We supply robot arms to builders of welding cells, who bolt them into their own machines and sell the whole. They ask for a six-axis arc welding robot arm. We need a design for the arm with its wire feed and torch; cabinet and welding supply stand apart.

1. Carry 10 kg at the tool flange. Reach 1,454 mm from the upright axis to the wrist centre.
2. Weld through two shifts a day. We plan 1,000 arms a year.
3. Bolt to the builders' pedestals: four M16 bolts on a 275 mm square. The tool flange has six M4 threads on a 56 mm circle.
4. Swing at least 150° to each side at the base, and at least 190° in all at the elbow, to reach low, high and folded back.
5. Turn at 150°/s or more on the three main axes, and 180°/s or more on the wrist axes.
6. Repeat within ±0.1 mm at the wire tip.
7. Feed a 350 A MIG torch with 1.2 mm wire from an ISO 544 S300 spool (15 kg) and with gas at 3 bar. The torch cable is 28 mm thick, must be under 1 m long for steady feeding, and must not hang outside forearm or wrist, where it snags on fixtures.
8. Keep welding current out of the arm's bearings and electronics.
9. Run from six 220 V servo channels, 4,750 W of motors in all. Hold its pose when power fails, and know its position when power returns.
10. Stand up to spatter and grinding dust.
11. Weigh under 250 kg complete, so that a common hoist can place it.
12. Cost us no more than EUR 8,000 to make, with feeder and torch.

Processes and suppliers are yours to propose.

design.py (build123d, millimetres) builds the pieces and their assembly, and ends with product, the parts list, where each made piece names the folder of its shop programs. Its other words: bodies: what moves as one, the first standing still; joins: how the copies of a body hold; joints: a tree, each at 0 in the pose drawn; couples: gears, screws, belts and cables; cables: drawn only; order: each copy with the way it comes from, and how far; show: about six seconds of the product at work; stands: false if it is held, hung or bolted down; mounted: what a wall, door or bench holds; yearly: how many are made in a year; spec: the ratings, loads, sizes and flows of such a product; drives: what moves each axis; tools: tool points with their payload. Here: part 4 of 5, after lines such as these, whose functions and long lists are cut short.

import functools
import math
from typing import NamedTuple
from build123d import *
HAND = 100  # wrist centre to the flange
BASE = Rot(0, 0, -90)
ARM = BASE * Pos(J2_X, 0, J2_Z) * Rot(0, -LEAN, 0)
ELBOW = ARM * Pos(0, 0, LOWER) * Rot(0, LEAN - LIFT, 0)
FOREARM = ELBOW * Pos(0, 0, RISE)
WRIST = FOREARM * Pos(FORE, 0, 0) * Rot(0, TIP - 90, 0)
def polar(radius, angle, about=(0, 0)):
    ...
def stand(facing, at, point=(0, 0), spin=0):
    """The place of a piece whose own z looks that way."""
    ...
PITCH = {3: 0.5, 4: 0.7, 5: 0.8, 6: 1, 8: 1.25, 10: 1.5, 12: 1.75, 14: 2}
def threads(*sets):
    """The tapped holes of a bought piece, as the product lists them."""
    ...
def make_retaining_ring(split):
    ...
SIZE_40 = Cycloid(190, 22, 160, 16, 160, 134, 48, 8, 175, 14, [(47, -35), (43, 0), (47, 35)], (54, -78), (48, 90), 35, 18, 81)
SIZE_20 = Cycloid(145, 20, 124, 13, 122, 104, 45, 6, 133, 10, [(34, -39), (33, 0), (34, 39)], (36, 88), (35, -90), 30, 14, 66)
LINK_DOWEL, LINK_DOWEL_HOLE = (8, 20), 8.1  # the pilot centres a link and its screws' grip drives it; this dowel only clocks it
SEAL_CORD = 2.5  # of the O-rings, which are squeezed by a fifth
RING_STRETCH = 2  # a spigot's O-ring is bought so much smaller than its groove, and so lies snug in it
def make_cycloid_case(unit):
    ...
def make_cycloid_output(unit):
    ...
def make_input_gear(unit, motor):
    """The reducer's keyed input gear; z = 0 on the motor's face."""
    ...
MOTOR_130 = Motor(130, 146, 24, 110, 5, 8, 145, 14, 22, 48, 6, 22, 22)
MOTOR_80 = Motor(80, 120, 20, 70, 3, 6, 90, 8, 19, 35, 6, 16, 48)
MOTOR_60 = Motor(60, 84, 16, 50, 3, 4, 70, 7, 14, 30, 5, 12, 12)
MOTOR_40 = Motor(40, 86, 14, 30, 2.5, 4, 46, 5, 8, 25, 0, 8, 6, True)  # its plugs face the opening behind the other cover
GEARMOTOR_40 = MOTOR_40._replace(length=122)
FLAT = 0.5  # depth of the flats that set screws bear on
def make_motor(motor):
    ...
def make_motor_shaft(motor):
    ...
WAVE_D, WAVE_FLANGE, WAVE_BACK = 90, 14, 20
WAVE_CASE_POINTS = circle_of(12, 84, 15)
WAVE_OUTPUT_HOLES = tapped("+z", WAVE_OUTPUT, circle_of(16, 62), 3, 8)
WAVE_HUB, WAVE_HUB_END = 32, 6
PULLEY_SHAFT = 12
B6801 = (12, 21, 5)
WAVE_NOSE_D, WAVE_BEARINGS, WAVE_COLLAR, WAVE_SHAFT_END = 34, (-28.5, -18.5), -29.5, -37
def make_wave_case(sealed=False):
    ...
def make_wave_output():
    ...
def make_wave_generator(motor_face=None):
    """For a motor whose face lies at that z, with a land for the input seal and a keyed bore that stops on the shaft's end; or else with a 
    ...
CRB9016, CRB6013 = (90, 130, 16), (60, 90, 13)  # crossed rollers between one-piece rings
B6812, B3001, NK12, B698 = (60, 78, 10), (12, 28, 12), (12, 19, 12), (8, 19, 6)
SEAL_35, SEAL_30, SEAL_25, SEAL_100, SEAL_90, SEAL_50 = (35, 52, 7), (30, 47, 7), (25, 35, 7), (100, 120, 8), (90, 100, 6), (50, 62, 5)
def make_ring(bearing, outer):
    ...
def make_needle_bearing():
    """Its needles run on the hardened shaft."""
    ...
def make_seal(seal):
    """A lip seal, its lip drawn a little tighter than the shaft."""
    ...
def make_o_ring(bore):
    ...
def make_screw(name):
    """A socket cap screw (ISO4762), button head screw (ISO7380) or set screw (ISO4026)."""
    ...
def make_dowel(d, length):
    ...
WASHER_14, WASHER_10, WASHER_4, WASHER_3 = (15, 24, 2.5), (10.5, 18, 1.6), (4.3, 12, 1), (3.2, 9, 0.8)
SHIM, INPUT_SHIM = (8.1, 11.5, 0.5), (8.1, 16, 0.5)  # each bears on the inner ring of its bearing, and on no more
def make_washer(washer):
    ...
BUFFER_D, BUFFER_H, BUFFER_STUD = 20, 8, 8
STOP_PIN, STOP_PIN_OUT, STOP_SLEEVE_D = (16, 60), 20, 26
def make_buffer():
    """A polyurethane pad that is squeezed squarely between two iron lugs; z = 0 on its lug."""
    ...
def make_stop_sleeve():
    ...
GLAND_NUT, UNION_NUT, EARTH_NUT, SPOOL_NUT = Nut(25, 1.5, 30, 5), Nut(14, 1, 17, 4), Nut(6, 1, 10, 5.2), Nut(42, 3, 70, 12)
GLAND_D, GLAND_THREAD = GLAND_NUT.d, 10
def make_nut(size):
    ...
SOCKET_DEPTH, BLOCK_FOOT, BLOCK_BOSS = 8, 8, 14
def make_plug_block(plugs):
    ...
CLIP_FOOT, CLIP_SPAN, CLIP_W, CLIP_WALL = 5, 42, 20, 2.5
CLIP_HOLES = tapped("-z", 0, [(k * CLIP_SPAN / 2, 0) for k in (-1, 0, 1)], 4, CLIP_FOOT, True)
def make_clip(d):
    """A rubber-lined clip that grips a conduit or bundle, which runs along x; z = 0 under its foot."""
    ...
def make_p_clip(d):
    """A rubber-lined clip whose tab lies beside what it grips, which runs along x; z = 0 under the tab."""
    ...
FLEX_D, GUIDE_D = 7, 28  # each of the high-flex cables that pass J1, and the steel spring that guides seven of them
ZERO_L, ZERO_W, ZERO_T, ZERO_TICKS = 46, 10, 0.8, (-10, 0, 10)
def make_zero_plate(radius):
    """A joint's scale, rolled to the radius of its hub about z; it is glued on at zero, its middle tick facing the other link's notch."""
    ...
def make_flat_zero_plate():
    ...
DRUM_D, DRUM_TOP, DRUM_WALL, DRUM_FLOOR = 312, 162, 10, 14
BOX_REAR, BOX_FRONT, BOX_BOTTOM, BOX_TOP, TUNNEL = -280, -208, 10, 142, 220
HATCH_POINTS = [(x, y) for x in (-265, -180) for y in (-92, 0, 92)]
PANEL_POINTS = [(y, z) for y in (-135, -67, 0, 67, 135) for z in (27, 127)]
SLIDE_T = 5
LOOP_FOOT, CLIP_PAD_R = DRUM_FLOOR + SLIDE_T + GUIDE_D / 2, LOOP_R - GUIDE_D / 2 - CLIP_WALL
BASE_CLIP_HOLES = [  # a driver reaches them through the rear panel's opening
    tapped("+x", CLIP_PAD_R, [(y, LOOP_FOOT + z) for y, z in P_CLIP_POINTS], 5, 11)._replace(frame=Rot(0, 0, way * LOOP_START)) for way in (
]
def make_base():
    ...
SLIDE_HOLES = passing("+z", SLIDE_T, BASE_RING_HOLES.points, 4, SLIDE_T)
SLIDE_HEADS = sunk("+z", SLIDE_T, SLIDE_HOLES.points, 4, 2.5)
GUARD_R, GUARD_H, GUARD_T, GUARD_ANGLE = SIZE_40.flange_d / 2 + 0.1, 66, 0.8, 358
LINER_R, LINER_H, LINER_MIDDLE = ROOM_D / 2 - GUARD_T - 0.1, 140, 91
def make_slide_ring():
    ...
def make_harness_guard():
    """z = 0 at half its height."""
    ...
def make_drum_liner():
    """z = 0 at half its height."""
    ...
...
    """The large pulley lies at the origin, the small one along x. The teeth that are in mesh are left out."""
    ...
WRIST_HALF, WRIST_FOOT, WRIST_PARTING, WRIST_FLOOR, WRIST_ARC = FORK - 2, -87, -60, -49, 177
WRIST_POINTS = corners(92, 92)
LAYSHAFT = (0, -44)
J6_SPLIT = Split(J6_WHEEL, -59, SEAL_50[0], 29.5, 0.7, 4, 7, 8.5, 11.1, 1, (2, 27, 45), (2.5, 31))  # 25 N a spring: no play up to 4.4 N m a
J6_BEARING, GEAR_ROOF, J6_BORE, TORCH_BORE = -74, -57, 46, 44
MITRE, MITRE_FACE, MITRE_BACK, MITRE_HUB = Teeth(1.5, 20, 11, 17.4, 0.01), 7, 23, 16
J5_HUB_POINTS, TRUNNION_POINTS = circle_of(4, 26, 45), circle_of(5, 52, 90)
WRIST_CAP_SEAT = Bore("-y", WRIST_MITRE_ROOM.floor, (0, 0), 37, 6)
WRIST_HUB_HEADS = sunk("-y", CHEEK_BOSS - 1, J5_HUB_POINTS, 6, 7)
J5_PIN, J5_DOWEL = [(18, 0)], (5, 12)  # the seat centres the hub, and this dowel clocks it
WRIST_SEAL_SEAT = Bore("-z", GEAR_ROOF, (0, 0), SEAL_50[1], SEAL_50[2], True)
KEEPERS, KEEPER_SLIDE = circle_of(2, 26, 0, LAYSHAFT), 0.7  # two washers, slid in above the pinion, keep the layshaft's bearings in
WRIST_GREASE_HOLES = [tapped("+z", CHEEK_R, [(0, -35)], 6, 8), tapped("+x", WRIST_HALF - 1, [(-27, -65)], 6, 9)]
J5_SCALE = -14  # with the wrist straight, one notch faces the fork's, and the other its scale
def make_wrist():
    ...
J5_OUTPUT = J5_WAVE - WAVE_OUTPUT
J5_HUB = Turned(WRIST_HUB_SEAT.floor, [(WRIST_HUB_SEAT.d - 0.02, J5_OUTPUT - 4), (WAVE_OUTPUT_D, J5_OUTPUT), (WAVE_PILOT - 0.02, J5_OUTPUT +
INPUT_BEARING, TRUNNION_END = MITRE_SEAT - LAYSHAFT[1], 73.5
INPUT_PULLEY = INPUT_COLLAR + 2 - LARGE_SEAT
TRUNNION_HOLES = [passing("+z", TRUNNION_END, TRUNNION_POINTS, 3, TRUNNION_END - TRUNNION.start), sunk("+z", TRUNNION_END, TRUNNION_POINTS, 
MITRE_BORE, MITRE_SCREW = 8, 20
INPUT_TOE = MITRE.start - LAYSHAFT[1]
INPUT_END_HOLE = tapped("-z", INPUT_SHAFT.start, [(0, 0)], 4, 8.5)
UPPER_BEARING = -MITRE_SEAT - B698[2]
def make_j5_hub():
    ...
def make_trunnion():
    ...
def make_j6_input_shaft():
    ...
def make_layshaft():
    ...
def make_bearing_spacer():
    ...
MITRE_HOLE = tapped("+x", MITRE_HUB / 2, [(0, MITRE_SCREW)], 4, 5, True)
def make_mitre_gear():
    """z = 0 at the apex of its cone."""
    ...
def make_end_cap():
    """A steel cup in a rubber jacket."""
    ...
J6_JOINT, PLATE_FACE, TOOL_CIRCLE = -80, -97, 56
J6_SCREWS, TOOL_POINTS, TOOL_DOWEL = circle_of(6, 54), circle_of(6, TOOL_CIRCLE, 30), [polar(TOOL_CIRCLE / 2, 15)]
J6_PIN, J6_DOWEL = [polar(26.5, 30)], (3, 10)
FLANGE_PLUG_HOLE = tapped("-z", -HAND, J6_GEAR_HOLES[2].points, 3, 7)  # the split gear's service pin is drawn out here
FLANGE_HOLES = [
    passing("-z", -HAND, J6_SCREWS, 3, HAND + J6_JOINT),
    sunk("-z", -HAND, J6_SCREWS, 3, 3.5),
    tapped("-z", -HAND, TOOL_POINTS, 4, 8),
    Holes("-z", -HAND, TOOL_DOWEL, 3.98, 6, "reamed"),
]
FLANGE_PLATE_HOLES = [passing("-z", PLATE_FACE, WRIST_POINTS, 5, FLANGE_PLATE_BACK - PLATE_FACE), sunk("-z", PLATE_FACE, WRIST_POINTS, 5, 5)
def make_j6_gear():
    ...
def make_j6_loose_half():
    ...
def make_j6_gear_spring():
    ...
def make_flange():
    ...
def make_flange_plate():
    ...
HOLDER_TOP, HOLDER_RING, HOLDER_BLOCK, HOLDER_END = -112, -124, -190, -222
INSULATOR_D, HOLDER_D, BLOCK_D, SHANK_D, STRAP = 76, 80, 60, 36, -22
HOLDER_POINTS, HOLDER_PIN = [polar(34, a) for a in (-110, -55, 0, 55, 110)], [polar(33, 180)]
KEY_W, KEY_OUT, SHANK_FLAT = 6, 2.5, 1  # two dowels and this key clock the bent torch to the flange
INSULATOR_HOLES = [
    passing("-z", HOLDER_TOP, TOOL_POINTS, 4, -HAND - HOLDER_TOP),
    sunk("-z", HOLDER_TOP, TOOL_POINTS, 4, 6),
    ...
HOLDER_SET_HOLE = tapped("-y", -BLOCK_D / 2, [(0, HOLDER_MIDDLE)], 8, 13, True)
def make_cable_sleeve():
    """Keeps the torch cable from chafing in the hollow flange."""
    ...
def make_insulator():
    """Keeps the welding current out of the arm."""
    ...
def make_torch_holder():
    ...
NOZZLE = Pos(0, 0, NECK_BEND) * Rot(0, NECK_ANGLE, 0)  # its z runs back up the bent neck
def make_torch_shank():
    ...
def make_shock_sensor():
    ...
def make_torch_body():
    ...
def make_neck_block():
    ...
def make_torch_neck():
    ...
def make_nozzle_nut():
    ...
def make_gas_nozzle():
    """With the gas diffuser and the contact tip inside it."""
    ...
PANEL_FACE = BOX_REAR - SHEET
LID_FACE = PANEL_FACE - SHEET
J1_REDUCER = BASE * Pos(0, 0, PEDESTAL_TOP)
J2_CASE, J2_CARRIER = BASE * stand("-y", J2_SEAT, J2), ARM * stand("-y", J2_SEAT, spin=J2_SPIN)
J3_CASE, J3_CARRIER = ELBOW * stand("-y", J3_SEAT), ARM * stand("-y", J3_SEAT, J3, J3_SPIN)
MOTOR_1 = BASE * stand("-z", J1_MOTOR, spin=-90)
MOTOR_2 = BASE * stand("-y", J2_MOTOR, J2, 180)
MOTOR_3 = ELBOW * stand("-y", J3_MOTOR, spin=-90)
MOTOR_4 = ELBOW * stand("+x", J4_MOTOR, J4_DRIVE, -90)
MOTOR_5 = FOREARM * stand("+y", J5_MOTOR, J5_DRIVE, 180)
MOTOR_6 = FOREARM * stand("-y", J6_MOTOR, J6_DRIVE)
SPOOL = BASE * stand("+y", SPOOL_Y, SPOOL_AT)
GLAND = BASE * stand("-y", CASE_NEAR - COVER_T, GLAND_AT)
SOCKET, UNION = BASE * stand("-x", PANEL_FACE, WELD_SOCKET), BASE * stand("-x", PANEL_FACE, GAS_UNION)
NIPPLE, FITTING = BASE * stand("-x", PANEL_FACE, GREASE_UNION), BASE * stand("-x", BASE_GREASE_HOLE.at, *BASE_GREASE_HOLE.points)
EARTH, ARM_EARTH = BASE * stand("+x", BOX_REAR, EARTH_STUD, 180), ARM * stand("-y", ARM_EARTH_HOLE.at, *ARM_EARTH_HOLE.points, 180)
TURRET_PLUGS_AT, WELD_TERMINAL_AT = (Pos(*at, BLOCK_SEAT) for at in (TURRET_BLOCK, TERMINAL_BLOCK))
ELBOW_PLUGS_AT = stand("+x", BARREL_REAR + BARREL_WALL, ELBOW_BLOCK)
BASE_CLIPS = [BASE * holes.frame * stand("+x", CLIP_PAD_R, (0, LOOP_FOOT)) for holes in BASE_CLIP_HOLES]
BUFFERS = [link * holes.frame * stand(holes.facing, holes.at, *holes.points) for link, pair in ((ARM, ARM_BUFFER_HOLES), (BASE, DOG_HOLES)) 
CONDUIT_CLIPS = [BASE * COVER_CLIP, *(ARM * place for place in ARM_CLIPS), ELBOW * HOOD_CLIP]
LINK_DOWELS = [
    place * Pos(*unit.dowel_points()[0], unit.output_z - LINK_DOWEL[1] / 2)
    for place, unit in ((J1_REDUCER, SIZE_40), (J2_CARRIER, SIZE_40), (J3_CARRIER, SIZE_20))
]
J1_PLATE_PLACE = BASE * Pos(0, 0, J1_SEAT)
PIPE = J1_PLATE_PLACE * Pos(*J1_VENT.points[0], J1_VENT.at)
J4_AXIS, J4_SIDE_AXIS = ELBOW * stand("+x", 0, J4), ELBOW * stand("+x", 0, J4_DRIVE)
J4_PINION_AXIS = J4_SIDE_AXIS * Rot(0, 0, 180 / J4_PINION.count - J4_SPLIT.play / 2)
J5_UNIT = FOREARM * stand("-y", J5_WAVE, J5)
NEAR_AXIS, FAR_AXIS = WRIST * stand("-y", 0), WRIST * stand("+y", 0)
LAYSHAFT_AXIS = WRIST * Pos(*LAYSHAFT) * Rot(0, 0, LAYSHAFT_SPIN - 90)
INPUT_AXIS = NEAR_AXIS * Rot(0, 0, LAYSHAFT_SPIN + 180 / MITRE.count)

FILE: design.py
MITRES = [LAYSHAFT_AXIS * Rot(180, 0, 0), INPUT_AXIS * Pos(0, 0, -LAYSHAFT[1])]
SMALL_PULLEYS = [motor * Pos(0, 0, TENSION_T + 1) for motor in (MOTOR_5, MOTOR_6)]
LARGE_PULLEYS = [FAR_AXIS * Pos(0, 0, J5_WAVE - WAVE_COLLAR - LARGE_SEAT), INPUT_AXIS * Pos(0, 0, INPUT_PULLEY)]
BELT_EDGE = 5.5  # from a rim
ZERO_PLATES = [  # the radius of each hub, and the place of its plate
    (DISC_R, BASE * Pos(0, 0, TURRET_NOTCHES[0].floor + ZERO_W / 2)),
    (ARM_J2_R, ARM * stand("-y", ARM_PARTING, spin=J2_ZERO)),
    (math.inf, ARM * stand("-y", ARM_PARTING, polar(J3_ZERO_R, J3_ZERO, J3), ARM_FLANK)),
    (FORK_R + 0.4, FOREARM * stand("-y", NEAR_RIM + ZERO_W / 2, J5, J5_SCALE)),
    (WRIST_ARC, WRIST * Pos(WRIST_HALF - WRIST_ARC - 0.2, 0, -76)),
]


class Screws(NamedTuple):
    size: str
    body: str
    places: list


def row(size, body, frame, facing, at, points):
    """Screws whose heads look that way and bear at so much along it."""
    return Screws(size, body, [frame * stand(facing, at, point) for point in points])


def cap(size, *where):
    return row("ISO4762 " + size, *where)


def button(size, *where):
    return row("ISO7380 " + size, *where)


def grub(size, *where):
    return row("ISO4026 " + size, *where)


def on_flat(size, body, frame, shaft, z):
    """A set screw that bears on the flat of a shaft of that diameter."""
    return grub(size, body, frame, "+x", shaft / 2 - FLAT + int(size.split("x")[1]), [(0, z)])


# Cap screws are of class 12.9; every screw goes in with threadlocker, and every grease plug with thread sealant.
# Covers, and the faces of grease rooms that have no O-ring, get face sealant.
SCREWS = {
    "battery": button("M3x10", "base", BASE, "-x", LID_FACE, shifted(BATTERY_HOLES.points, BATTERY_AT)),
    "battery lid": button("M3x6", "base", BASE, "-x", LID_FACE, PANEL_LID_HOLES.points),
    "earth": button("M6x16", "base", BASE, "-x", PANEL_FACE, [EARTH_STUD]),
    "slide ring": button("M4x10", "base", BASE, "+z", DRUM_FLOOR + SLIDE_T - SLIDE_HEADS.depth, SLIDE_HOLES.points),
    **{
        f"{name} loop clip": button("M5x12", "base", BASE * holes.frame, "+x", CLIP_PAD_R + CLIP_WALL, holes.points)
        for name, holes in zip(("far", "near"), BASE_CLIP_HOLES)
    },
    "hatch": button("M5x10", "base", BASE, "-z", BOX_BOTTOM - SHEET, HATCH_POINTS),
    "connectors": cap("M4x10", "base", BASE, "-x", PANEL_FACE - CONNECTOR_FLANGE, PANEL_CONNECTOR_HOLES.points),
    "spacers": button("M3x8", "base", BASE, "-x", PANEL_FACE, BOARD_PLACES),
    "board": button("M3x8", "base", BASE, "+x", BOX_REAR + BOARD_GAP + BOARD_T, BOARD_PLACES),
    "panel": button("M5x10", "base", BASE, "-x", PANEL_FACE, PANEL_POINTS),
    "J1 case": cap("M8x35", "base", J1_REDUCER, "+z", SIZE_40.flange_t, SIZE_40.case_points()),
    "well plugs": grub("M8x10", "turret", BASE, "-z", FLOOR + 1, TURRET_WELL_HOLES.points),
    "J1 cross hole": grub("M6x6", "turret", J1_PLATE_PLACE, "-x", J1_VENT_PLUG.at, J1_VENT_PLUG.points),
    "J1 grease outlet": grub("M6x6", "turret", PIPE, "+z", PIPE_L, PIPE_HOLE.points),
    "J1 output": cap("M14x40", "turret", BASE, "+z", J1_HEADS, SIZE_40.output_points()),
    "J1 gear": cap("M6x45", "J1 rotor", MOTOR_1, "+z", SIZE_40.pinion_end, [(0, 0)]),
    "J1 motor": cap("M8x45", "turret", MOTOR_1, "-z", -MOTOR_130.flange_t, MOTOR_130.points()),
    "J2 case": cap("M8x35", "turret", J2_CASE, "+z", SIZE_40.flange_t, SIZE_40.case_points()),
    "J2 gear": cap("M6x45", "J2 rotor", MOTOR_2, "+z", SIZE_40.pinion_end, [(0, 0)]),
    "J2 motor": cap("M8x30", "turret", MOTOR_2, "-z", -MOTOR_130.flange_t, MOTOR_130.points()),
    "J2 grease inlet": grub("M8x10", "turret", BASE, "+z", TURRET_GREASE_HOLE.at, TURRET_GREASE_HOLE.points),
    "side cover": cap("M4x8", "turret", BASE, "-y", CASE_NEAR - COVER_T, SIDE_POINTS),
    "top cover": cap("M4x8", "turret", BASE, "+z", CASE_TOP + COVER_T, TOP_POINTS),
    "cover clip": button("M4x6", "turret", BASE, "-y", CASE_NEAR - COVER_T, COVER_CLIP_POINTS),
    "turret blocks": cap("M4x16", "turret", BASE, "+z", BLOCK_SEAT + BLOCK_FOOT, TURRET_BLOCK_HOLES.points),
    "turret clips": button("M4x20", "turret", BASE, "+z", TURRET_CLIP_HOLES.at, TURRET_CLIP_HOLES.points),
    "spool case": cap("M8x25", "turret", BASE, "-y", SPOOL_Y - BRACKET_T, SPOOL_CASE_POINTS),
    "spool bracket": cap("M8x20", "turret", BASE, "+y", CASE_FAR + BRACKET_T, SPOOL_POINTS),
    "J2 output": cap("M14x40", "arm", ARM, "-y", J2_HEADS - WASHER_14[2], ARM_J2_HOLES.points),
    "J3 output": cap("M10x30", "arm", ARM, "-y", J3_HEADS - WASHER_10[2], ARM_J3_HOLES.points),
    "J2 grease outlet": grub("M8x10", "arm", ARM, "-y", J2_HEADS, ARM_GREASE_HOLES[0].points),
    "J3 grease outlet": grub("M8x10", "arm", ARM, "-y", J3_HEADS, ARM_GREASE_HOLES[1].points),
    "clamps": cap("M5x25", "arm", ARM, "-y", CLAMP_SEAT - CLAMP_EAR, ARM_CLAMP_HOLES.points),
    "arm clips": button("M4x20", "arm", ARM, "+y", ARM_CLIP_HOLES.at, ARM_CLIP_HOLES.points),
    "arm earth": button("M6x8", "arm", ARM_EARTH, "+z", LUG_T, [(0, 0)]),
    "J3 case": cap("M6x35", "elbow", J3_CASE, "+z", SIZE_20.flange_t, SIZE_20.case_points()),
    "J3 grease inlet": grub("M8x10", "elbow", ELBOW, "-z", ELBOW_GREASE_HOLE.at + 3, ELBOW_GREASE_HOLE.points),
    "J4 grease plugs": grub("M6x6", "elbow", ELBOW, "+x", LOBE_FRONT + GEAR_COVER_T, J4_GREASE_HOLES.points),
    "J4 gear cover": cap("M4x12", "elbow", ELBOW, "+x", LOBE_FRONT + GEAR_COVER_T, GEAR_COVER_POINTS),
    "J3 gear": cap("M6x45", "J3 rotor", MOTOR_3, "+z", SIZE_20.pinion_end, [(0, 0)]),
    "J3 motor": cap("M6x20", "elbow", MOTOR_3, "-z", -MOTOR_80.flange_t, MOTOR_80.points()),
    "J4 ring": cap("M4x12", "elbow", J4_AXIS, "+z", J4_RING_HOLES[1].at - J4_RING_HOLES[1].depth, J4_RING_POINTS),
    "J4 motor": cap("M4x16", "elbow", MOTOR_4, "-z", -MOTOR_60.flange_t, MOTOR_60.points()),
    "J4 unit": cap("M3x20", "elbow", J4_SIDE_AXIS, "+z", J4_WAVE, WAVE_CASE_POINTS),
    "J4 generator": cap("M5x20", "J4 rotor", J4_SIDE_AXIS, "+z", J4_WAVE + WAVE_HUB_END, [(0, 0)]),
    "J4 pinion": cap("M3x12", "J4 pinion", J4_PINION_AXIS, "+z", J4_PINION.end - J4_PINION_HOLES[1].depth, WAVE_OUTPUT_HOLES.points),
    "J4 drive": cap("M5x20", "elbow", J4_SIDE_AXIS, "-z", J4_MOTOR, J4_EARS),
    "rear cover": cap("M5x16", "elbow", ELBOW, "-x", BARREL_REAR - REAR_COVER_T, REAR_COVER_POINTS),
    "tube flange": cap("M4x12", "elbow", J4_AXIS, "-z", BARREL_REAR - REAR_COVER_T, TUBE_FLANGE_HOLES.points),
    "elbow block": cap("M4x16", "elbow", ELBOW, "-x", BARREL_REAR + ELBOW_BLOCK_HOLES[1].depth, ELBOW_BLOCK_POINTS),
    "hood": cap("M5x20", "elbow", ELBOW, "-y", HOOD_SEAT - HOOD_EAR, HOOD_POINTS),
    "hood lip": cap("M4x16", "elbow", ELBOW, "-y", HOOD_SEAT - HOOD_LIP, HOOD_LIP_POINTS),
    "hood clip": button("M4x8", "elbow", ELBOW, "+y", HOOD_SEAT, HOOD_CLIP_HOLES.points),
    "feeder": cap("M10x30", "elbow", ELBOW, "-z", TRAY_UNDER - BUSH_FLANGE - WASHER_10[2], FEEDER_POINTS),
    "feeder lid": cap("M4x8", "elbow", ELBOW, "-y", -FEEDER_HALF, FEEDER_LID_HOLES.points),
    "feeder cover": cap("M4x8", "elbow", ELBOW, "-y", FEEDER_COVER, FEEDER_COVER_HOLES.points),
    "feeder motor": cap("M5x16", "elbow", ELBOW, "+y", FEEDER_HALF + 6, FEEDER_MOTOR_HOLES.points),
    "feeder outlet": grub("M6x12", "elbow", ELBOW, "-y", -15 - 12, FEEDER_CLAMP_HOLE.points),  # it is live, and lies too deep for a finger
    "feeder bracket": cap("M6x20", "elbow", ELBOW, "+y", WEB_FAR + BRACKET_T, FEEDER_BRACKET_POINTS),
    "J4 ties": cap("M4x30", "forearm", J4_AXIS, "+z", FOREARM_SEAT - J4_SHAFT_HOLES[2].depth, J4_TIES),
    "forearm": cap("M5x80", "forearm", J4_AXIS, "-z", J4_GEAR.start, J4_SCREWS),
    "J5 unit": cap("M3x20", "forearm", J5_UNIT, "-z", -WAVE_FLANGE, WAVE_CASE_POINTS),
    "J5 motor": cap("M4x10", "forearm", MOTOR_5, "-z", -MOTOR_40.flange_t, MOTOR_40.points()),
    "J6 motor": cap("M4x10", "forearm", MOTOR_6, "-z", -MOTOR_40.flange_t, MOTOR_40.points()),
    "J5 tension": button("M5x12", "forearm", FOREARM, "+y", J5_MOTOR + TENSION_T, FOREARM_LEDGE_HOLES[1].points),
    "J6 tension": button("M5x12", "forearm", FOREARM, "-y", J6_MOTOR - TENSION_T, FOREARM_LEDGE_HOLES[0].points),
    "far cover": cap("M4x30", "forearm", FOREARM, "+y", FAR_RIM + BELT_COVER_EAR, RIM_POINTS),
    "near cover": cap("M4x30", "forearm", FOREARM, "-y", NEAR_RIM - BELT_COVER_EAR, RIM_POINTS),
    "J5 motor pulley": on_flat("M4x5", "J5 rotor", SMALL_PULLEYS[0], MOTOR_40.shaft_d, SMALL_PULLEY_HOLE.points[0][1]),
    "J6 motor pulley": on_flat("M4x5", "J6 rotor", SMALL_PULLEYS[1], MOTOR_40.shaft_d, SMALL_PULLEY_HOLE.points[0][1]),
    "J5 pulley": on_flat("M4x12", "J5 input", LARGE_PULLEYS[0], PULLEY_SHAFT, LARGE_PULLEY_HOLE.points[0][1]),
    "J6 pulley": on_flat("M4x12", "J6 input", LARGE_PULLEYS[1], PULLEY_SHAFT, LARGE_PULLEY_HOLE.points[0][1]),
    "layshaft mitre": on_flat("M4x4", "J6 layshaft", MITRES[0], MITRE_BORE, MITRE_SCREW),
    "input end": cap("M4x8", "J6 input", INPUT_AXIS, "-z", INPUT_TOE - WASHER_4[2], INPUT_END_HOLE.points),
    "input mitre": on_flat("M4x4", "J6 input", MITRES[1], MITRE_BORE, MITRE_SCREW),
    "J5 output": cap("M3x10", "wrist", FAR_AXIS, "-z", J5_OUTPUT - 4, WAVE_OUTPUT_HOLES.points),
    "J5 hub": cap("M6x20", "wrist", WRIST, "-y", WRIST_HUB_HEADS.at + WRIST_HUB_HEADS.depth, J5_HUB_POINTS),
    "trunnion": cap("M3x25", "wrist", NEAR_AXIS, "+z", TRUNNION_END - TRUNNION_HOLES[1].depth, TRUNNION_POINTS),
    "keepers": button("M3x6", "wrist", WRIST, "-z", GEAR_ROOF - WASHER_3[2], KEEPERS),
    **{
        f"wrist grease {name}": grub("M6x6", "wrist", WRIST, holes.facing, holes.at - holes.depth + 7.5, holes.points)
        for name, holes in zip(("inlet", "outlet"), WRIST_GREASE_HOLES)
    },
    "flange plate": cap("M5x16", "wrist", WRIST, "-z", PLATE_FACE + FLANGE_PLATE_HOLES[1].depth, WRIST_POINTS),
    "flange": cap("M3x25", "flange", WRIST, "-z", FLANGE_HOLES[1].depth - HAND, J6_SCREWS),
    "flange plug": grub("M3x4", "flange", WRIST, "-z", FLANGE_PLUG_HOLE.at + 0.5, FLANGE_PLUG_HOLE.points),
    "insulator": cap("M4x12", "flange", WRIST, "-z", HOLDER_TOP + INSULATOR_HOLES[1].depth, TOOL_POINTS),
    "holder": cap("M4x20", "flange", WRIST, "-z", HOLDER_RING, HOLDER_POINTS),
    "torch": grub("M8x10", "flange", WRIST, "-y", SHANK_FLAT - SHANK_D / 2 - 10, HOLDER_SET_HOLE.points),
}


def screws_of(size):
    return [place * make_screw(size) for screws in SCREWS.values() if screws.size == size for place in screws.places]


def washers_of(washer, *roles):
    return [place * Pos(0, 0, -washer[2]) * make_washer(washer) for role in roles for place in SCREWS[role].places]


def o_rings(unit):
    """The bores of a reducer's rings: on its spigot and in its output face."""
    return unit.spigot_d - 4, unit.output_d - 10


if __name__ == "__main__":
    case_40, output_40, gear_40 = make_cycloid_case(SIZE_40), make_cycloid_output(SIZE_40), make_input_gear(SIZE_40, MOTOR_130)
    spigot_ring, face_ring = (make_o_ring(bore) for bore in o_rings(SIZE_40))
    motor_130, shaft_130, seal_35 = make_motor(MOTOR_130), make_motor_shaft(MOTOR_130), make_seal(SEAL_35)
    wave_output, buffer, earth_lug, union_nut = make_wave_output(), make_buffer(), make_earth_lug(), make_nut(UNION_NUT)
    lock_nut, earth_nut, bush = make_nut(GLAND_NUT), make_nut(EARTH_NUT), make_insulating_bush()
    spacer, conduit_clip, link_dowel, tool_dowel = make_board_spacer(), make_clip(CONDUIT_D), make_dowel(*LINK_DOWEL), make_dowel(4, 12)
    stop_pin, stop_sleeve, seal_90 = make_dowel(*STOP_PIN), make_stop_sleeve(), make_seal(SEAL_90)
    j4_spring, j6_spring, wave_bearing = make_j4_gear_spring(), make_j6_gear_spring(), [make_ring(B6801, outer) for outer in (True, False)]
    clamp, long_zero_plate, base_clip, turret_clip = make_cable_clamp(), make_zero_plate(DISC_R), make_p_clip(GUIDE_D), make_clip(GUIDE_D)
    tension_plate, small_pulley, large_pulley, mitre_gear = make_tension_plate(), make_small_pulley(), make_large_pulley(), make_mitre_gear()
    assembly = Compound(children=[
        BASE * make_base(),  # Base-1
        BASE * Pos(0, 0, BOX_BOTTOM - SHEET) * make_hatch_cover(),  # Hatch cover-1
        BASE * stand("+x", LID_FACE, BATTERY_AT) * make_battery_lid(),  # Battery lid-1
        BASE * stand("+x", PANEL_FACE, BATTERY_AT) * make_battery_pack(),  # Battery pack-1
        BASE * stand("+x", PANEL_FACE) * make_rear_panel(),  # Rear panel-1
        BASE * stand("-x", PANEL_FACE, POWER_PLUG) * make_heavy_connector(SIZE_16B),  # Heavy connector-1
        BASE * stand("-x", PANEL_FACE, SIGNAL_PLUG) * make_heavy_connector(SIZE_10B),  # Signal connector-1
        SOCKET * make_weld_socket(),  # Welding socket-1
        SOCKET * Pos(0, 0, -SHEET - GLAND_NUT.height) * lock_nut,  # Lock nut-1
        UNION * make_gas_union(),  # Gas union-1
        NIPPLE * make_grease_union(),  # Grease union-1
        *[place * Pos(0, 0, -SHEET - UNION_NUT.height) * union_nut for place in (UNION, NIPPLE)],  # Gas union nut
        FITTING * make_grease_fitting(),  # Grease fitting-1
        *[EARTH * Pos(0, 0, z) * earth_nut for z in (0, EARTH_NUT.height + LUG_T)],  # Earth nut
        *[place * earth_lug for place in (EARTH * Pos(0, 0, EARTH_NUT.height), ARM_EARTH)],  # Earth lug
        *[BASE * stand("+x", BOX_REAR, at) * spacer for at in BOARD_PLACES],  # Board spacer
        BASE * stand("+x", BOX_REAR + BOARD_GAP, BOARD_AT, 90) * make_battery_board(),  # Battery board-1

        BASE * Pos(0, 0, DRUM_FLOOR) * make_slide_ring(),  # Slide ring-1
        BASE * Pos(0, 0, LINER_MIDDLE) * make_drum_liner(),  # Drum liner-1
        *[place * base_clip for place in BASE_CLIPS],  # Base loop clip
        *[BASE * place * turret_clip for place in TURRET_CLIPS],  # Turret loop clip
        J1_REDUCER * Pos(0, 0, GUARD_H / 2) * make_harness_guard(),  # Harness guard-1
        BASE * Pos(0, 0, DRUM_TOP) * make_rim_seal(),  # Rim seal-1
        J1_REDUCER * case_40,  # Large reducer case-1
        J1_REDUCER * output_40,  # Large reducer output-1
        *[place * Pos(0, 0, -7) * spigot_ring for place in (J1_REDUCER, J2_CASE)],  # Large spigot ring
        *[place * Pos(0, 0, SIZE_40.output_z - 1) * face_ring for place in (J1_REDUCER, J2_CARRIER)],  # Large face ring
        *[place * link_dowel for place in LINK_DOWELS],  # Link dowel
        BASE * make_turret(),  # Turret-1
        BASE * Pos(0, 0, FLOOR_GROMMET) * make_floor_grommet(),  # Floor grommet-1
        BASE * stand("+x", WALL_GROMMET) * make_wall_grommet(),  # Wall grommet-1
        J1_PLATE_PLACE * Pos(0, 0, -TURRET_RING_SEAT.depth / 2) * make_o_ring(TURRET_POCKET.d),  # Motor plate ring-1
        J1_PLATE_PLACE * make_j1_motor_plate(),  # J1 motor plate-1
        PIPE * make_grease_pipe(),  # Grease pipe-1
        *[place * Pos(0, 0, MOTOR_130.pilot_h + 1) * seal_35 for place in (MOTOR_1, MOTOR_2)],  # Large input seal
        *[place * motor_130 for place in (MOTOR_1, MOTOR_2)],  # Large motor
        *[place * shaft_130 for place in (MOTOR_1, MOTOR_2)],  # Large motor shaft
        *[place * gear_40 for place in (MOTOR_1, MOTOR_2)],  # Large input gear
        J2_CASE * case_40,  # Large reducer case-2
        J2_CARRIER * output_40,  # Large reducer output-2
        *[place * buffer for place in BUFFERS],  # Buffer
        *[place * conduit_clip for place in CONDUIT_CLIPS],  # Conduit clip
        BASE * stand("-y", CASE_NEAR) * make_side_cover(),  # Side cover-1
        GLAND * make_gland(),  # Gland-1
        GLAND * Pos(0, 0, -COVER_T - GLAND_NUT.height) * lock_nut,  # Lock nut-2
        BASE * stand("-y", CASE_NEAR - COVER_T, BLIND_AT) * make_blind_grommet(),  # Blind grommet-1
        BASE * Pos(0, 0, CASE_TOP) * make_top_cover(),  # Top cover-1
        BASE * Pos(0, 0, CASE_TOP + COVER_T) * make_cover_panel(),  # Cover panel-1
        BASE * TURRET_PLUGS_AT * make_plug_block(TURRET_PLUGS),  # Plug block-1
        BASE * WELD_TERMINAL_AT * make_plug_block(WELD_TERMINAL),  # Welding terminal-1
        BASE * make_spool_bracket(),  # Spool bracket-1
        SPOOL * make_spool_case(),  # Spool case-1
        SPOOL * Pos(0, 0, SPINDLE_SEAT) * make_wire_spool(),  # Wire spool-1
        SPOOL * Pos(0, 0, SPINDLE_SEAT + S300_W) * make_nut(SPOOL_NUT),  # Spool nut-1
        SPOOL * make_spool_lid(),  # Spool lid-1
        ARM * make_lower_arm(),  # Lower arm-1
        *washers_of(WASHER_14, "J2 output"),  # Washer M14
        *washers_of(WASHER_10, "J3 output", "feeder"),  # Washer M10
        *[ARM * Pos(x, CLAMP_SEAT, z) * Rot(0, 0, 180) * clamp for x, z in CLAMPS],  # Cable clamp
        J3_CASE * make_cycloid_case(SIZE_20),  # Small reducer case-1
        J3_CARRIER * make_cycloid_output(SIZE_20),  # Small reducer output-1
        J3_CASE * Pos(0, 0, -7) * make_o_ring(o_rings(SIZE_20)[0]),  # Small spigot ring-1
        J3_CARRIER * Pos(0, 0, SIZE_20.output_z - 1) * make_o_ring(o_rings(SIZE_20)[1]),  # Small face ring-1
        ELBOW * make_elbow(),  # Elbow-1
        *[ELBOW * stand("+y", J3_SEAT - STOP_PIN_OUT, at) * stop_pin for at in J3_STOPS],  # Stop pin
        *[ELBOW * stand("-y", J3_SEAT, at) * stop_sleeve for at in J3_STOPS],  # Stop sleeve
        ELBOW * stand("-y", BARREL_FLAT) * make_elbow_grommet(),  # Elbow grommet-1
        MOTOR_3 * Pos(0, 0, MOTOR_80.pilot_h + 1) * make_seal(SEAL_30),  # Small input seal-1
        MOTOR_3 * make_motor(MOTOR_80),  # J3 motor-1
        MOTOR_3 * make_motor_shaft(MOTOR_80),  # J3 motor shaft-1
        MOTOR_3 * make_input_gear(SIZE_20, MOTOR_80),  # Small input gear-1
        ELBOW * make_hood(),  # Hood-1
        J4_AXIS * Pos(0, 0, ELBOW_REAR_SEAL.floor) * seal_90,  # J4 rear seal-1
        J4_AXIS * make_j4_gear(),  # J4 gear-1
        J4_AXIS * Pos(0, 0, J4_BEARING) * make_ring(CRB9016, True),  # J4 bearing outer-1
        J4_AXIS * Pos(0, 0, J4_BEARING) * make_ring(CRB9016, False),  # J4 bearing inner-1
        J4_AXIS * make_j4_hollow_shaft(),  # J4 hollow shaft-1
        J4_AXIS * Pos(*J4_PIN[0], (J4_JOINT + FOREARM_SEAT - J4_DOWEL[1]) / 2) * make_dowel(*J4_DOWEL),  # J4 dowel-1
        J4_AXIS * make_j4_bearing_ring(),  # J4 bearing ring-1
        J4_AXIS * stand("-z", J4_RING.outside[-1][1]) * make_seal(SEAL_100),  # J4 front seal-1
        J4_SIDE_AXIS * make_j4_motor_plate(),  # J4 motor plate-1
        J4_SIDE_AXIS * Pos(0, 0, J4_PLATE_SEAL.at) * make_seal(SEAL_25),  # J4 input seal-1
        MOTOR_4 * make_motor(MOTOR_60),  # J4 motor-1
        MOTOR_4 * make_motor_shaft(MOTOR_60),  # J4 motor shaft-1
        J4_SIDE_AXIS * Pos(0, 0, J4_WAVE) * make_wave_case(),  # Wave unit case-1
        J4_PINION_AXIS * Pos(0, 0, J4_WAVE) * wave_output,  # Wave unit output-1
        MOTOR_4 * Pos(0, 0, J4_WAVE - J4_MOTOR) * make_wave_generator(J4_MOTOR - J4_WAVE),  # J4 wave generator-1
        J4_PINION_AXIS * make_j4_pinion(),  # J4 pinion-1
        *[J4_PINION_AXIS * place * j4_spring for place in J4_SPLIT.springs()],  # J4 gear spring
        J4_PINION_AXIS * Rot(0, 0, J4_SPLIT.play) * make_j4_loose_half(),  # J4 loose half-1
        J4_PINION_AXIS * make_retaining_ring(J4_SPLIT),  # J4 retaining ring-1
        ELBOW * stand("+x", LOBE_FRONT) * make_j4_gear_cover(),  # J4 gear cover-1
        ELBOW * stand("+x", BARREL_REAR - REAR_COVER_T) * make_rear_cover(),  # Rear cover-1
        J4_AXIS * make_tube_flange(),  # Tube flange-1
        J4_AXIS * make_guide_tube(),  # Guide tube-1
        ELBOW * ELBOW_PLUGS_AT * make_plug_block(ELBOW_PLUGS),  # Elbow plug block-1
        ELBOW * make_feeder_bracket(),  # Feeder bracket-1
        ELBOW * Pos(0, 0, TRAY_Z) * make_feeder_pad(),  # Feeder pad-1
        *[ELBOW * Pos(*at, TRAY_UNDER) * bush for at in FEEDER_POINTS],  # Insulating bush
        ELBOW * make_feeder(),  # Feeder-1
        ELBOW * make_feeder_motor(),  # Feeder motor-1
        ELBOW * make_feeder_outlet(),  # Feeder outlet-1
        ELBOW * make_terminal_boot(),  # Terminal boot-1
        FOREARM * make_forearm(),  # Forearm-1
        FOREARM * Pos(0, NEAR_RIM, 0) * make_near_belt_cover(),  # Near belt cover-1
        FOREARM * Pos(0, FAR_RIM, 0) * make_far_belt_cover(),  # Far belt cover-1
        *[place * tension_plate for place in (MOTOR_5, MOTOR_6)],  # Tension plate
        MOTOR_5 * make_motor(MOTOR_40),  # J5 motor-1
        MOTOR_5 * make_motor_shaft(MOTOR_40),  # J5 motor shaft-1
        MOTOR_6 * make_motor(GEARMOTOR_40),  # J6 gearmotor-1
        MOTOR_6 * make_motor_shaft(GEARMOTOR_40),  # J6 gearmotor shaft-1
        *[place * small_pulley for place in SMALL_PULLEYS],  # Small pulley
        *[place * large_pulley for place in LARGE_PULLEYS],  # Large pulley
        FOREARM * stand("-y", FAR_RIM + BELT_EDGE + BELT_W, J5, J5_BELT[1]) * make_belt(J5_BELT[0]),  # J5 belt-1
        FOREARM * stand("-y", NEAR_RIM - BELT_EDGE, J5, J6_BELT[1]) * make_belt(J6_BELT[0]),  # J6 belt-1
        J5_UNIT * make_wave_case(sealed=True),  # J5 wave case-1
        J5_UNIT * wave_output,  # J5 wave output-1
        *[J5_UNIT * Pos(0, 0, z) * wave_bearing[0] for z in WAVE_BEARINGS],  # Wave bearing outer
        *[J5_UNIT * Pos(0, 0, z) * wave_bearing[1] for z in WAVE_BEARINGS],  # Wave bearing inner
        J5_UNIT * make_wave_generator(),  # J5 wave generator-1
        NEAR_AXIS * Pos(0, 0, J5_BEARING) * make_ring(B6812, True),  # J5 bearing outer-1
        NEAR_AXIS * Pos(0, 0, J5_BEARING) * make_ring(B6812, False),  # J5 bearing inner-1
        WRIST * make_wrist(),  # Wrist-1
        FAR_AXIS * make_j5_hub(),  # J5 hub-1
        FAR_AXIS * Pos(*J5_PIN[0], J5_HUB.start - J5_DOWEL[1] / 2) * make_dowel(*J5_DOWEL),  # Hub dowel-1
        NEAR_AXIS * make_trunnion(),  # Trunnion-1
        NEAR_AXIS * Pos(0, 0, INPUT_BEARING) * make_ring(B3001, True),  # Input bearing outer-1
        NEAR_AXIS * Pos(0, 0, INPUT_BEARING) * make_ring(B3001, False),  # Input bearing inner-1
        INPUT_AXIS * make_j6_input_shaft(),  # J6 input shaft-1
        *[place * mitre_gear for place in MITRES],  # Mitre gear
        MITRES[0] * Pos(0, 0, MITRE_BACK) * make_washer(SHIM),  # Mitre shim-1
        MITRES[1] * Pos(0, 0, MITRE_BACK) * make_washer(INPUT_SHIM),  # Input shim-1
        *washers_of(WASHER_4, "input end"),  # End washer
        WRIST * stand("+y", WRIST_CAP_SEAT.at) * make_end_cap(),  # End cap-1
        LAYSHAFT_AXIS * make_layshaft(),  # Layshaft-1
        LAYSHAFT_AXIS * Pos(0, 0, GEAR_ROOF) * make_needle_bearing(),  # Needle bearing-1
        LAYSHAFT_AXIS * make_bearing_spacer(),  # Bearing spacer-1
        LAYSHAFT_AXIS * Pos(0, 0, UPPER_BEARING) * make_ring(B698, True),  # Upper bearing outer-1
        LAYSHAFT_AXIS * Pos(0, 0, UPPER_BEARING) * make_ring(B698, False),  # Upper bearing inner-1
        *washers_of(WASHER_3, "keepers"),  # Keeper
        WRIST * stand("-z", WRIST_SEAL_SEAT.floor) * make_seal(SEAL_50),  # J6 upper seal-1
        WRIST * make_j6_gear(),  # J6 gear-1
        *[WRIST * place * j6_spring for place in J6_SPLIT.springs()],  # J6 gear spring
        WRIST * Rot(0, 0, J6_SPLIT.play) * make_j6_loose_half(),  # J6 loose half-1
        WRIST * make_retaining_ring(J6_SPLIT),  # J6 retaining ring-1
        WRIST * Pos(*J6_PIN[0], J6_JOINT - J6_DOWEL[1] / 2) * make_dowel(*J6_DOWEL),  # J6 dowel-1
        WRIST * Pos(0, 0, WRIST_FOOT) * make_ring(CRB6013, True),  # J6 bearing outer-1
        WRIST * Pos(0, 0, WRIST_FOOT) * make_ring(CRB6013, False),  # J6 bearing inner-1
        WRIST * make_flange_plate(),  # Flange plate-1
        WRIST * Pos(0, 0, PLATE_FACE) * seal_90,  # J6 lower seal-1
        WRIST * make_flange(),  # Flange-1
        *[WRIST * Pos(*at, z - 7) * tool_dowel for at, z in ((*TOOL_DOWEL, -HAND), (*HOLDER_PIN, HOLDER_TOP))],  # Tool dowel
        WRIST * make_cable_sleeve(),  # Cable sleeve-1
        WRIST * make_insulator(),  # Insulator-1
        WRIST * make_torch_holder(),  # Torch holder-1
        WRIST * make_torch_shank(),  # Torch shank-1
        WRIST * make_shock_sensor(),  # Shock sensor-1
        WRIST * make_torch_body(),  # Torch body-1
        WRIST * make_neck_block(),  # Neck block-1
        WRIST * make_torch_neck(),  # Torch neck-1
        WRIST * NOZZLE * make_nozzle_nut(),  # Nozzle nut-1
        WRIST * NOZZLE * make_gas_nozzle(),  # Gas nozzle-1
        ZERO_PLATES[0][1] * long_zero_plate,  # Long zero plate-1
        ZERO_PLATES[1][1] * make_zero_plate(ZERO_PLATES[1][0]),  # J2 zero plate-1
        ZERO_PLATES[2][1] * make_flat_zero_plate(),  # J3 zero plate-1
        ZERO_PLATES[3][1] * make_zero_plate(ZERO_PLATES[3][0]),  # J5 zero plate-1
        ZERO_PLATES[4][1] * long_zero_plate,  # Long zero plate-2
        *screws_of("ISO4762 M3x10"),  # Cap screw M3x10
        *screws_of("ISO4762 M3x12"),  # Cap screw M3x12
        *screws_of("ISO4762 M3x20"),  # Cap screw M3x20
        *screws_of("ISO4762 M3x25"),  # Cap screw M3x25
        *screws_of("ISO4762 M4x8"),  # Cap screw M4x8
        *screws_of("ISO4762 M4x10"),  # Cap screw M4x10
        *screws_of("ISO4762 M4x12"),  # Cap screw M4x12
        *screws_of("ISO4762 M4x16"),  # Cap screw M4x16
        *screws_of("ISO4762 M4x20"),  # Cap screw M4x20
        *screws_of("ISO4762 M4x30"),  # Cap screw M4x30
        *screws_of("ISO4762 M5x16"),  # Cap screw M5x16
        *screws_of("ISO4762 M5x20"),  # Cap screw M5x20
        *screws_of("ISO4762 M5x25"),  # Cap screw M5x25
        *screws_of("ISO4762 M5x80"),  # Cap screw M5x80
        *screws_of("ISO4762 M6x20"),  # Cap screw M6x20
        *screws_of("ISO4762 M6x35"),  # Cap screw M6x35
        *screws_of("ISO4762 M6x45"),  # Cap screw M6x45
        *screws_of("ISO4762 M8x20"),  # Cap screw M8x20
        *screws_of("ISO4762 M8x25"),  # Cap screw M8x25
        *screws_of("ISO4762 M8x30"),  # Cap screw M8x30
        *screws_of("ISO4762 M8x35"),  # Cap screw M8x35
        *screws_of("ISO4762 M8x45"),  # Cap screw M8x45
        *screws_of("ISO4762 M10x30"),  # Cap screw M10x30
        *screws_of("ISO4762 M14x40"),  # Cap screw M14x40
        *screws_of("ISO7380 M3x6"),  # Button screw M3x6
        *screws_of("ISO7380 M3x8"),  # Button screw M3x8
        *screws_of("ISO7380 M3x10"),  # Button screw M3x10
        *screws_of("ISO7380 M4x6"),  # Button screw M4x6
        *screws_of("ISO7380 M4x8"),  # Button screw M4x8
        *screws_of("ISO7380 M4x10"),  # Button screw M4x10
        *screws_of("ISO7380 M4x20"),  # Button screw M4x20
        *screws_of("ISO7380 M5x10"),  # Button screw M5x10
        *screws_of("ISO7380 M5x12"),  # Button screw M5x12
        *screws_of("ISO7380 M6x8"),  # Button screw M6x8
        *screws_of("ISO7380 M6x16"),  # Button screw M6x16
        *screws_of("ISO4026 M3x4"),  # Set screw M3x4
        *screws_of("ISO4026 M4x4"),  # Set screw M4x4
        *screws_of("ISO4026 M4x5"),  # Set screw M4x5
        *screws_of("ISO4026 M4x12"),  # Set screw M4x12
        *screws_of("ISO4026 M6x6"),  # Set screw M6x6
        *screws_of("ISO4026 M6x12"),  # Set screw M6x12
        *screws_of("ISO4026 M8x10"),  # Set screw M8x10
    ])


# ---------------------------------------------------------------- the product
BLUE, DARK, BLACK = "#2a7fd0 paint", "#3a3b3e paint", "#1d1d1f paint"
IRON, CAST_ALUMINIUM, ALUMINIUM, SHEET_ALUMINIUM = "ductile iron", "aluminium A356", "aluminium 6061-T6", "aluminium 5052-H32"
SHEET_STEEL, PLATE_STEEL, ALLOY_STEEL = "steel DC01", "mild steel S235", "alloy steel 42CrMo4"
# The foundry delivers the iron castings stress-relieved, and the aluminium ones solution treated and aged to T6
MADE = {
    (IRON, BLUE): ["Base", "Turret", "Lower arm"],
    (CAST_ALUMINIUM, BLUE): ["Elbow", "Hood", "Forearm", "Near belt cover", "Far belt cover", "Wrist"],
    (SHEET_STEEL, BLUE): ["Rear panel", "Battery lid"],
    (SHEET_STEEL, DARK): ["Hatch cover", "Side cover", "Top cover"],
    (SHEET_STEEL, "zinc steel"): ["Harness guard", "Drum liner"],
    (PLATE_STEEL, DARK): ["Spool bracket"],
    (SHEET_ALUMINIUM, DARK): ["Feeder bracket", "Cover panel", "J4 gear cover"],
    (PLATE_STEEL, "zinc steel"): ["Tension plate"],
    (SHEET_ALUMINIUM, BLUE): ["Rear cover"],
    (SHEET_ALUMINIUM, "aluminium"): ["Long zero plate", "J2 zero plate", "J3 zero plate", "J5 zero plate"],
    (ALUMINIUM, BLUE): ["J4 bearing ring"],
    (ALUMINIUM, "#55575a paint"): ["Torch holder"],
    (ALUMINIUM, "aluminium"): [
        "J1 motor plate", "J4 motor plate", "Tube flange", "Guide tube", "Small pulley", "Large pulley", "Bearing spacer", "Flange plate",
    ],
    (ALLOY_STEEL, "steel"): [
        "J4 hollow shaft", "J4 gear", "J4 pinion", "J4 loose half", "J5 hub", "Trunnion", "J6 input shaft", "J6 gear", "J6 loose half", "Flange",
    ],
    ("case-hardening steel 16MnCr5", "steel"): ["Layshaft"],
    ("spring steel", "steel"): ["J4 gear spring", "J6 gear spring"],
    ("aluminium 6063-T6", DARK): ["Cable clamp"],
    ("phenolic laminate", "#9a9a98 plastic"): ["Insulator"],
    ("acetal (POM)", "black plastic"): ["Feeder pad", "Cable sleeve", "Slide ring"],
    ("rubber NBR", "black rubber"): ["Floor grommet", "Wall grommet", "Elbow grommet"],
    ("FR4", "green plastic"): ["Battery board"],
}


def unit(name, material, finish, **parts):
    """The parts of a bought unit, each with its grams and its tapped holes; underscores stand for spaces."""
    return {
        part.replace("_", " "): {"bought": name, "material": material, "finish": finish, "grams": grams, **({"threads": threads(*holes)} if holes else {})}
        for part, (grams, *holes) in parts.items()
    }


def bearing(name, prefix, grams):
    return unit(name, "bearing steel 100Cr6", "steel", **{prefix + "_outer": [0.6 * grams], prefix + "_inner": [0.4 * grams]})


def rubber(name):
    return {"bought": name, "material": "rubber NBR", "finish": "black rubber"}


def lip_seal(seal):
    return rubber("radial shaft seal {} x {} x {} NBR".format(*seal))


def thread(nut, male=0):
    """The thread of a nut, or the male one of that length that it runs on."""
    return {"threads": [{"male": male > 0, "d": nut.d, "pitch": nut.pitch, "from": [0, 0, 0], "to": [0, 0, -male or nut.height]}]}


def stud(d, length):
    return {"threads": [{"male": True, "d": d, "pitch": PITCH[d], "from": [0, 0, 0], "to": [0, 0, -length]}]}


def clip(d):
    return {"bought": f"rubber-lined cable clip for {d} mm, with a tapped foot", "material": "steel", "finish": "zinc steel", "threads": threads(CLIP_HOLES)}


def washer(name):
    return {"bought": name, "material": "steel C45", "finish": "blackened steel"}


TORCH = "through-arm MIG torch 350 A with shock sensor"
WAVE_UNIT = "strain wave reducer, size 20, 50:1, with crossed roller output bearing"
SPOOL_CASE = "wire spool case with braked 50 mm spindle, drive pin and hub nut"
BOUGHT = {
    **unit(
        "cycloidal reducer, size 40E, 121:1", "steel", "#77736c paint", Large_reducer_case=[3900], Large_reducer_output=[5000, SIZE_40.output_holes],
        Large_input_gear=[250],
    ),
    **unit(
        "cycloidal reducer, size 20E, 121:1", "steel", "#77736c paint", Small_reducer_case=[2000], Small_reducer_output=[2550, SIZE_20.output_holes],
        Small_input_gear=[140],
    ),
    **unit(WAVE_UNIT, "steel", "steel", Wave_unit_case=[400], Wave_unit_output=[370, WAVE_OUTPUT_HOLES], J4_wave_generator=[170]),
    **unit(
        WAVE_UNIT + " and an input shaft in two sealed ball bearings", "steel", "steel", J5_wave_case=[440], J5_wave_output=[370, WAVE_OUTPUT_HOLES],
        J5_wave_generator=[150], Wave_bearing_outer=[4], Wave_bearing_inner=[2],
    ),
    **unit(
        "servo motor 220 V 1.8 kW 5.7 N m, with 24 V brake and absolute encoder", "steel", BLACK, Large_motor=[8170],
        Large_motor_shaft=[330, MOTOR_130.end_hole],
    ),
    **unit("servo motor 220 V 750 W 2.4 N m, with 24 V brake and absolute encoder", "steel", BLACK, J3_motor=[3140], J3_motor_shaft=[160, MOTOR_80.end_hole]),
    **unit("servo motor 220 V 200 W 0.64 N m, with 24 V brake and absolute encoder", "steel", BLACK, J4_motor=[1230], J4_motor_shaft=[70, MOTOR_60.end_hole]),
    **unit("servo motor 220 V 100 W 0.32 N m, with 24 V brake and absolute encoder", "steel", BLACK, J5_motor=[645], J5_motor_shaft=[16]),
    **unit("servo gearmotor 220 V 100 W 0.32 N m, 5:1, with 24 V brake and absolute encoder", "steel", BLACK, J6_gearmotor=[965], J6_gearmotor_shaft=[16]),
    **bearing("crossed roller bearing CRBH9016, with one-piece rings", "J4_bearing", 750),
    **bearing("crossed roller bearing CRBH6013, with one-piece rings", "J6_bearing", 300),
    **bearing("ball bearing 6812-2RS", "J5_bearing", 105),
    **bearing("double-row angular contact bearing 3001-2RS", "Input_bearing", 30),
    **{f"Upper bearing {ring}": {"bought": "BEARING 698"} for ring in ("outer", "inner")},
    **unit("needle bearing NK 12/12", "bearing steel 100Cr6", "steel", Needle_bearing=[12]),
    **unit("mitre gear, module 1.5, 20 teeth, case-hardened and ground", "case-hardening steel 16MnCr5", "steel", Mitre_gear=[28, MITRE_HOLE]),
    "Mitre shim": washer("shim washer 8 x 11.5, 0.4 to 0.6 thick in steps of 0.02"),
    "Input shim": washer("shim washer 8 x 16, 0.4 to 0.6 thick in steps of 0.02"),
    "End washer": washer("large washer 4.3 x 12 x 1"),  # ISO 7093
    **{
        f"{axis} retaining ring": {
            "bought": f"spiral retaining ring for a {split.land} mm shaft", "material": "spring steel", "finish": "steel", "flexible": True,
        }
        for axis, split in (("J4", J4_SPLIT), ("J6", J6_SPLIT))
    },
    "J5 belt": {"bought": "toothed belt HTD 625-5M-9", "material": "rubber CR", "finish": "black rubber"},
    "J6 belt": {"bought": "toothed belt HTD 775-5M-9", "material": "rubber CR", "finish": "black rubber"},
    **{name: lip_seal(seal) for name, seal in (("Large input seal", SEAL_35), ("Small input seal", SEAL_30), ("J4 input seal", SEAL_25))},
    **{name: lip_seal(seal) for name, seal in (("J4 rear seal", SEAL_90), ("J4 front seal", SEAL_100), ("J6 upper seal", SEAL_50), ("J6 lower seal", SEAL_90))},
    **{
        f"{size} {where} ring": {"bought": f"ORING {bore - stretched:g}x{SEAL_CORD}", "material": "rubber NBR"}
        for size, reducer in (("Large", SIZE_40), ("Small", SIZE_20))
        for where, bore, stretched in zip(("spigot", "face"), o_rings(reducer), (RING_STRETCH, 0))
    },
    "Motor plate ring": {"bought": f"ORING {TURRET_POCKET.d}x{SEAL_CORD}", "material": "rubber NBR"},
    "End cap": rubber("sealing end cap 37 x 5 NBR"),
    "Blind grommet": rubber("blind grommet 15 NBR"),
    "Buffer": {
        "bought": "stop buffer 20 x 8 with M6 stud, polyurethane 95 Shore A", "material": "TPU", "finish": "black rubber", "grams": 8, **stud(6, BUFFER_STUD),
    },
    "Stop sleeve": {"bought": "polyurethane sleeve 16 x 26 x 20, 95 Shore A", "material": "TPU", "finish": "black rubber"},
    "Stop pin": {"bought": "hardened dowel pin ISO 8734 16 x 60", "material": "bearing steel 100Cr6", "finish": "blackened steel"},
    **{name: {"bought": "ISO2338 {}x{}".format(*size)} for name, size in (("Link dowel", LINK_DOWEL), ("J4 dowel", J4_DOWEL), ("J6 dowel", J6_DOWEL))},
    "Hub dowel": {"bought": "ISO2338 {}x{}".format(*J5_DOWEL)},
    "Tool dowel": {"bought": "ISO2338 4x12"},
    **unit("keyed modular heavy connector, size 16B, 6 poles 40 A and 20 poles 16 A, 500 V", "aluminium A380", "grey paint", Heavy_connector=[290]),
    **unit("keyed modular heavy connector, size 10B, 75 poles 4 A 50 V", "aluminium A380", "grey paint", Signal_connector=[220]),
    **unit("keyed modular plug block, 6 poles 40 A and 20 poles 16 A 500 V, 50 poles 4 A", "PA6", "black plastic", Plug_block=[190]),
    **unit("keyed modular plug block, 20 poles 16 A 500 V, 50 poles 4 A", "PA6", "black plastic", Elbow_plug_block=[140, *ELBOW_PLUGS.holes]),
    **unit("finger-safe distribution block 400 A, six cores of 10 mm2 to one of 50 mm2", "PA6", "black plastic", Welding_terminal=[330]),
    "Conduit clip": clip(CONDUIT_D),
    "Turret loop clip": clip(GUIDE_D),
    "Base loop clip": {"bought": f"rubber-lined P-clip for {GUIDE_D} mm, with a two-hole tab", "material": "steel", "finish": "zinc steel"},
    "Rim seal": {"bought": "self-adhesive felt strip 6 x 3", "material": "felt", "finish": "black rubber"},
    "Terminal boot": rubber("insulating boot for a 40 mm torch cable adapter and its 50 mm2 welding cable"),

    "Grease union": {"bought": "bulkhead grease nipple for 6 mm tube", "material": "brass C360", "finish": "nickel", **thread(UNION_NUT, UNION_THREAD)},
    "Grease fitting": {"bought": "push-in fitting M8 for 6 mm grease tube", "material": "brass C360", "finish": "nickel", **stud(8, FITTING_THREAD)},
    "Grease pipe": {
        "bought": "grease extension M6 x 120", "material": "brass C360", "finish": "nickel", "threads": stud(6, PIPE_THREAD)["threads"] + threads(PIPE_HOLE),
    },
    "Welding socket": {
        "bought": "insulated welding socket 400 A", "material": "PA6", "finish": "black plastic", "grams": 110,
        **thread(GLAND_NUT, GLAND_THREAD),
    },
    "Gland": {"bought": "cable gland M25 x 1.5", "material": "PA6", "finish": "#77797c plastic", **thread(GLAND_NUT, GLAND_THREAD)},
    "Lock nut": {"bought": "lock nut M25 x 1.5", "material": "brass C360", "finish": "nickel", **thread(GLAND_NUT)},
    "Gas union": {"bought": "bulkhead push-in union for 6 mm hose", "material": "brass C360", "finish": "nickel", **thread(UNION_NUT, UNION_THREAD)},
    "Gas union nut": {"bought": "lock nut M14 x 1", "material": "brass C360", "finish": "nickel", **thread(UNION_NUT)},
    "Earth nut": {"bought": "ISO4032 M6"},
    "Earth lug": {"bought": "crimp ring terminal M6, 4 mm2", "material": "copper", "finish": "tin"},
    "Insulating bush": {"bought": "insulating shoulder bush for M10", "material": "PA6-GF30", "finish": "black plastic"},
    "Washer M14": washer("small hardened washer 15 x 24 x 2.5"),  # ISO 7092, 300 HV
    "Washer M10": washer("small hardened washer 10.5 x 18 x 1.6"),  # ISO 7092, 300 HV
    "Keeper": washer("large washer 3.2 x 9 x 0.8"),  # ISO 7093
    **unit("hexagon spacer M3 x 15", "brass C360", "nickel", Board_spacer=[2.5, SPACER_HOLE]),
    **unit("encoder battery pack, lithium 3.6 V 5.2 Ah, with protection", "ABS", "black plastic", Battery_pack=[75, BATTERY_HOLES]),
    **unit(SPOOL_CASE, "ABS", "#66686a plastic", Spool_case=[900, SPOOL_HOLES], Spool_lid=[300]),
    "Spool nut": {"bought": SPOOL_CASE, "material": "PA6-GF30", "finish": "black plastic", **thread(SPOOL_NUT)},
    **unit("welding wire 1.2 mm on an S300 spool", "steel", "copper", Wire_spool=[15700]),
    **unit(
        "four-roll wire feeder with gas valve, in an insulating housing with threaded inserts", "PA6-GF30", "#a9a9a7 plastic",
        Feeder=[2300, FEEDER_HOLES, FEEDER_MOTOR_HOLES, FEEDER_CLAMP_HOLE, FEEDER_LID_HOLES, FEEDER_COVER_HOLES],
    ),
    **unit("wire feed gearmotor 24 V 80 W", "steel", BLACK, Feeder_motor=[1500]),
    **unit("torch cable adapter 350 A", "copper", "copper", Feeder_outlet=[450]),
    **unit(TORCH, "copper", "copper", Torch_shank=[420], Neck_block=[300], Nozzle_nut=[30]),
    **unit(TORCH, "aluminium 6061-T6", "#6a6c6f paint", Shock_sensor=[380]),
    **unit(TORCH, "copper", "#2a2a2c plastic", Torch_body=[220], Torch_neck=[140]),
    **unit(TORCH, "copper", "nickel", Gas_nozzle=[130]),
}
BOUGHT["Spool case"]["threads"].append(
    {"male": True, "d": SPOOL_NUT.d, "pitch": SPOOL_NUT.pitch, "from": [0, 0, SPINDLE_END], "to": [0, 0, SPINDLE_THREAD]},
)
SCREW_KINDS = {"ISO4762": "Cap screw", "ISO7380": "Button screw", "ISO4026": "Set screw"}


def screw_name(size):
    kind, thread = size.split()
    return f"{SCREW_KINDS[kind]} {thread}"


def screw_copies(role):
    roles, size = list(SCREWS), SCREWS[role].size
    before = sum(len(SCREWS[other].places) for other in roles[: roles.index(role)] if SCREWS[other].size == size)
    return [f"{screw_name(size)}-{before + k + 1}" for k in range(len(SCREWS[role].places))]


def copies(names):
    """A list of copies from names that are parted by commas; a name without a number is its first copy, one with @ a group."""
    return [name if "-" in name or "@" in name else name + "-1" for name in names.split(", ")]


TORCH_PARTS = "Torch shank, Shock sensor, Torch body, Neck block, Torch neck, Nozzle nut, Gas nozzle"
J2_WASHERS, J3_WASHERS = (", ".join(f"Washer {size}-{k + 1}" for k in range(6)) for size in ("M14", "M10"))
FEEDER_WASHERS = "Washer M10-7, Washer M10-8"
J4_SPRINGS, J6_SPRINGS = (", ".join(f"{axis} gear spring-{k + 1}" for k in range(6)) for axis in ("J4", "J6"))
WAVE_OUTERS, WAVE_INNERS = (f"Wave bearing {ring}-1, Wave bearing {ring}-2" for ring in ("outer", "inner"))
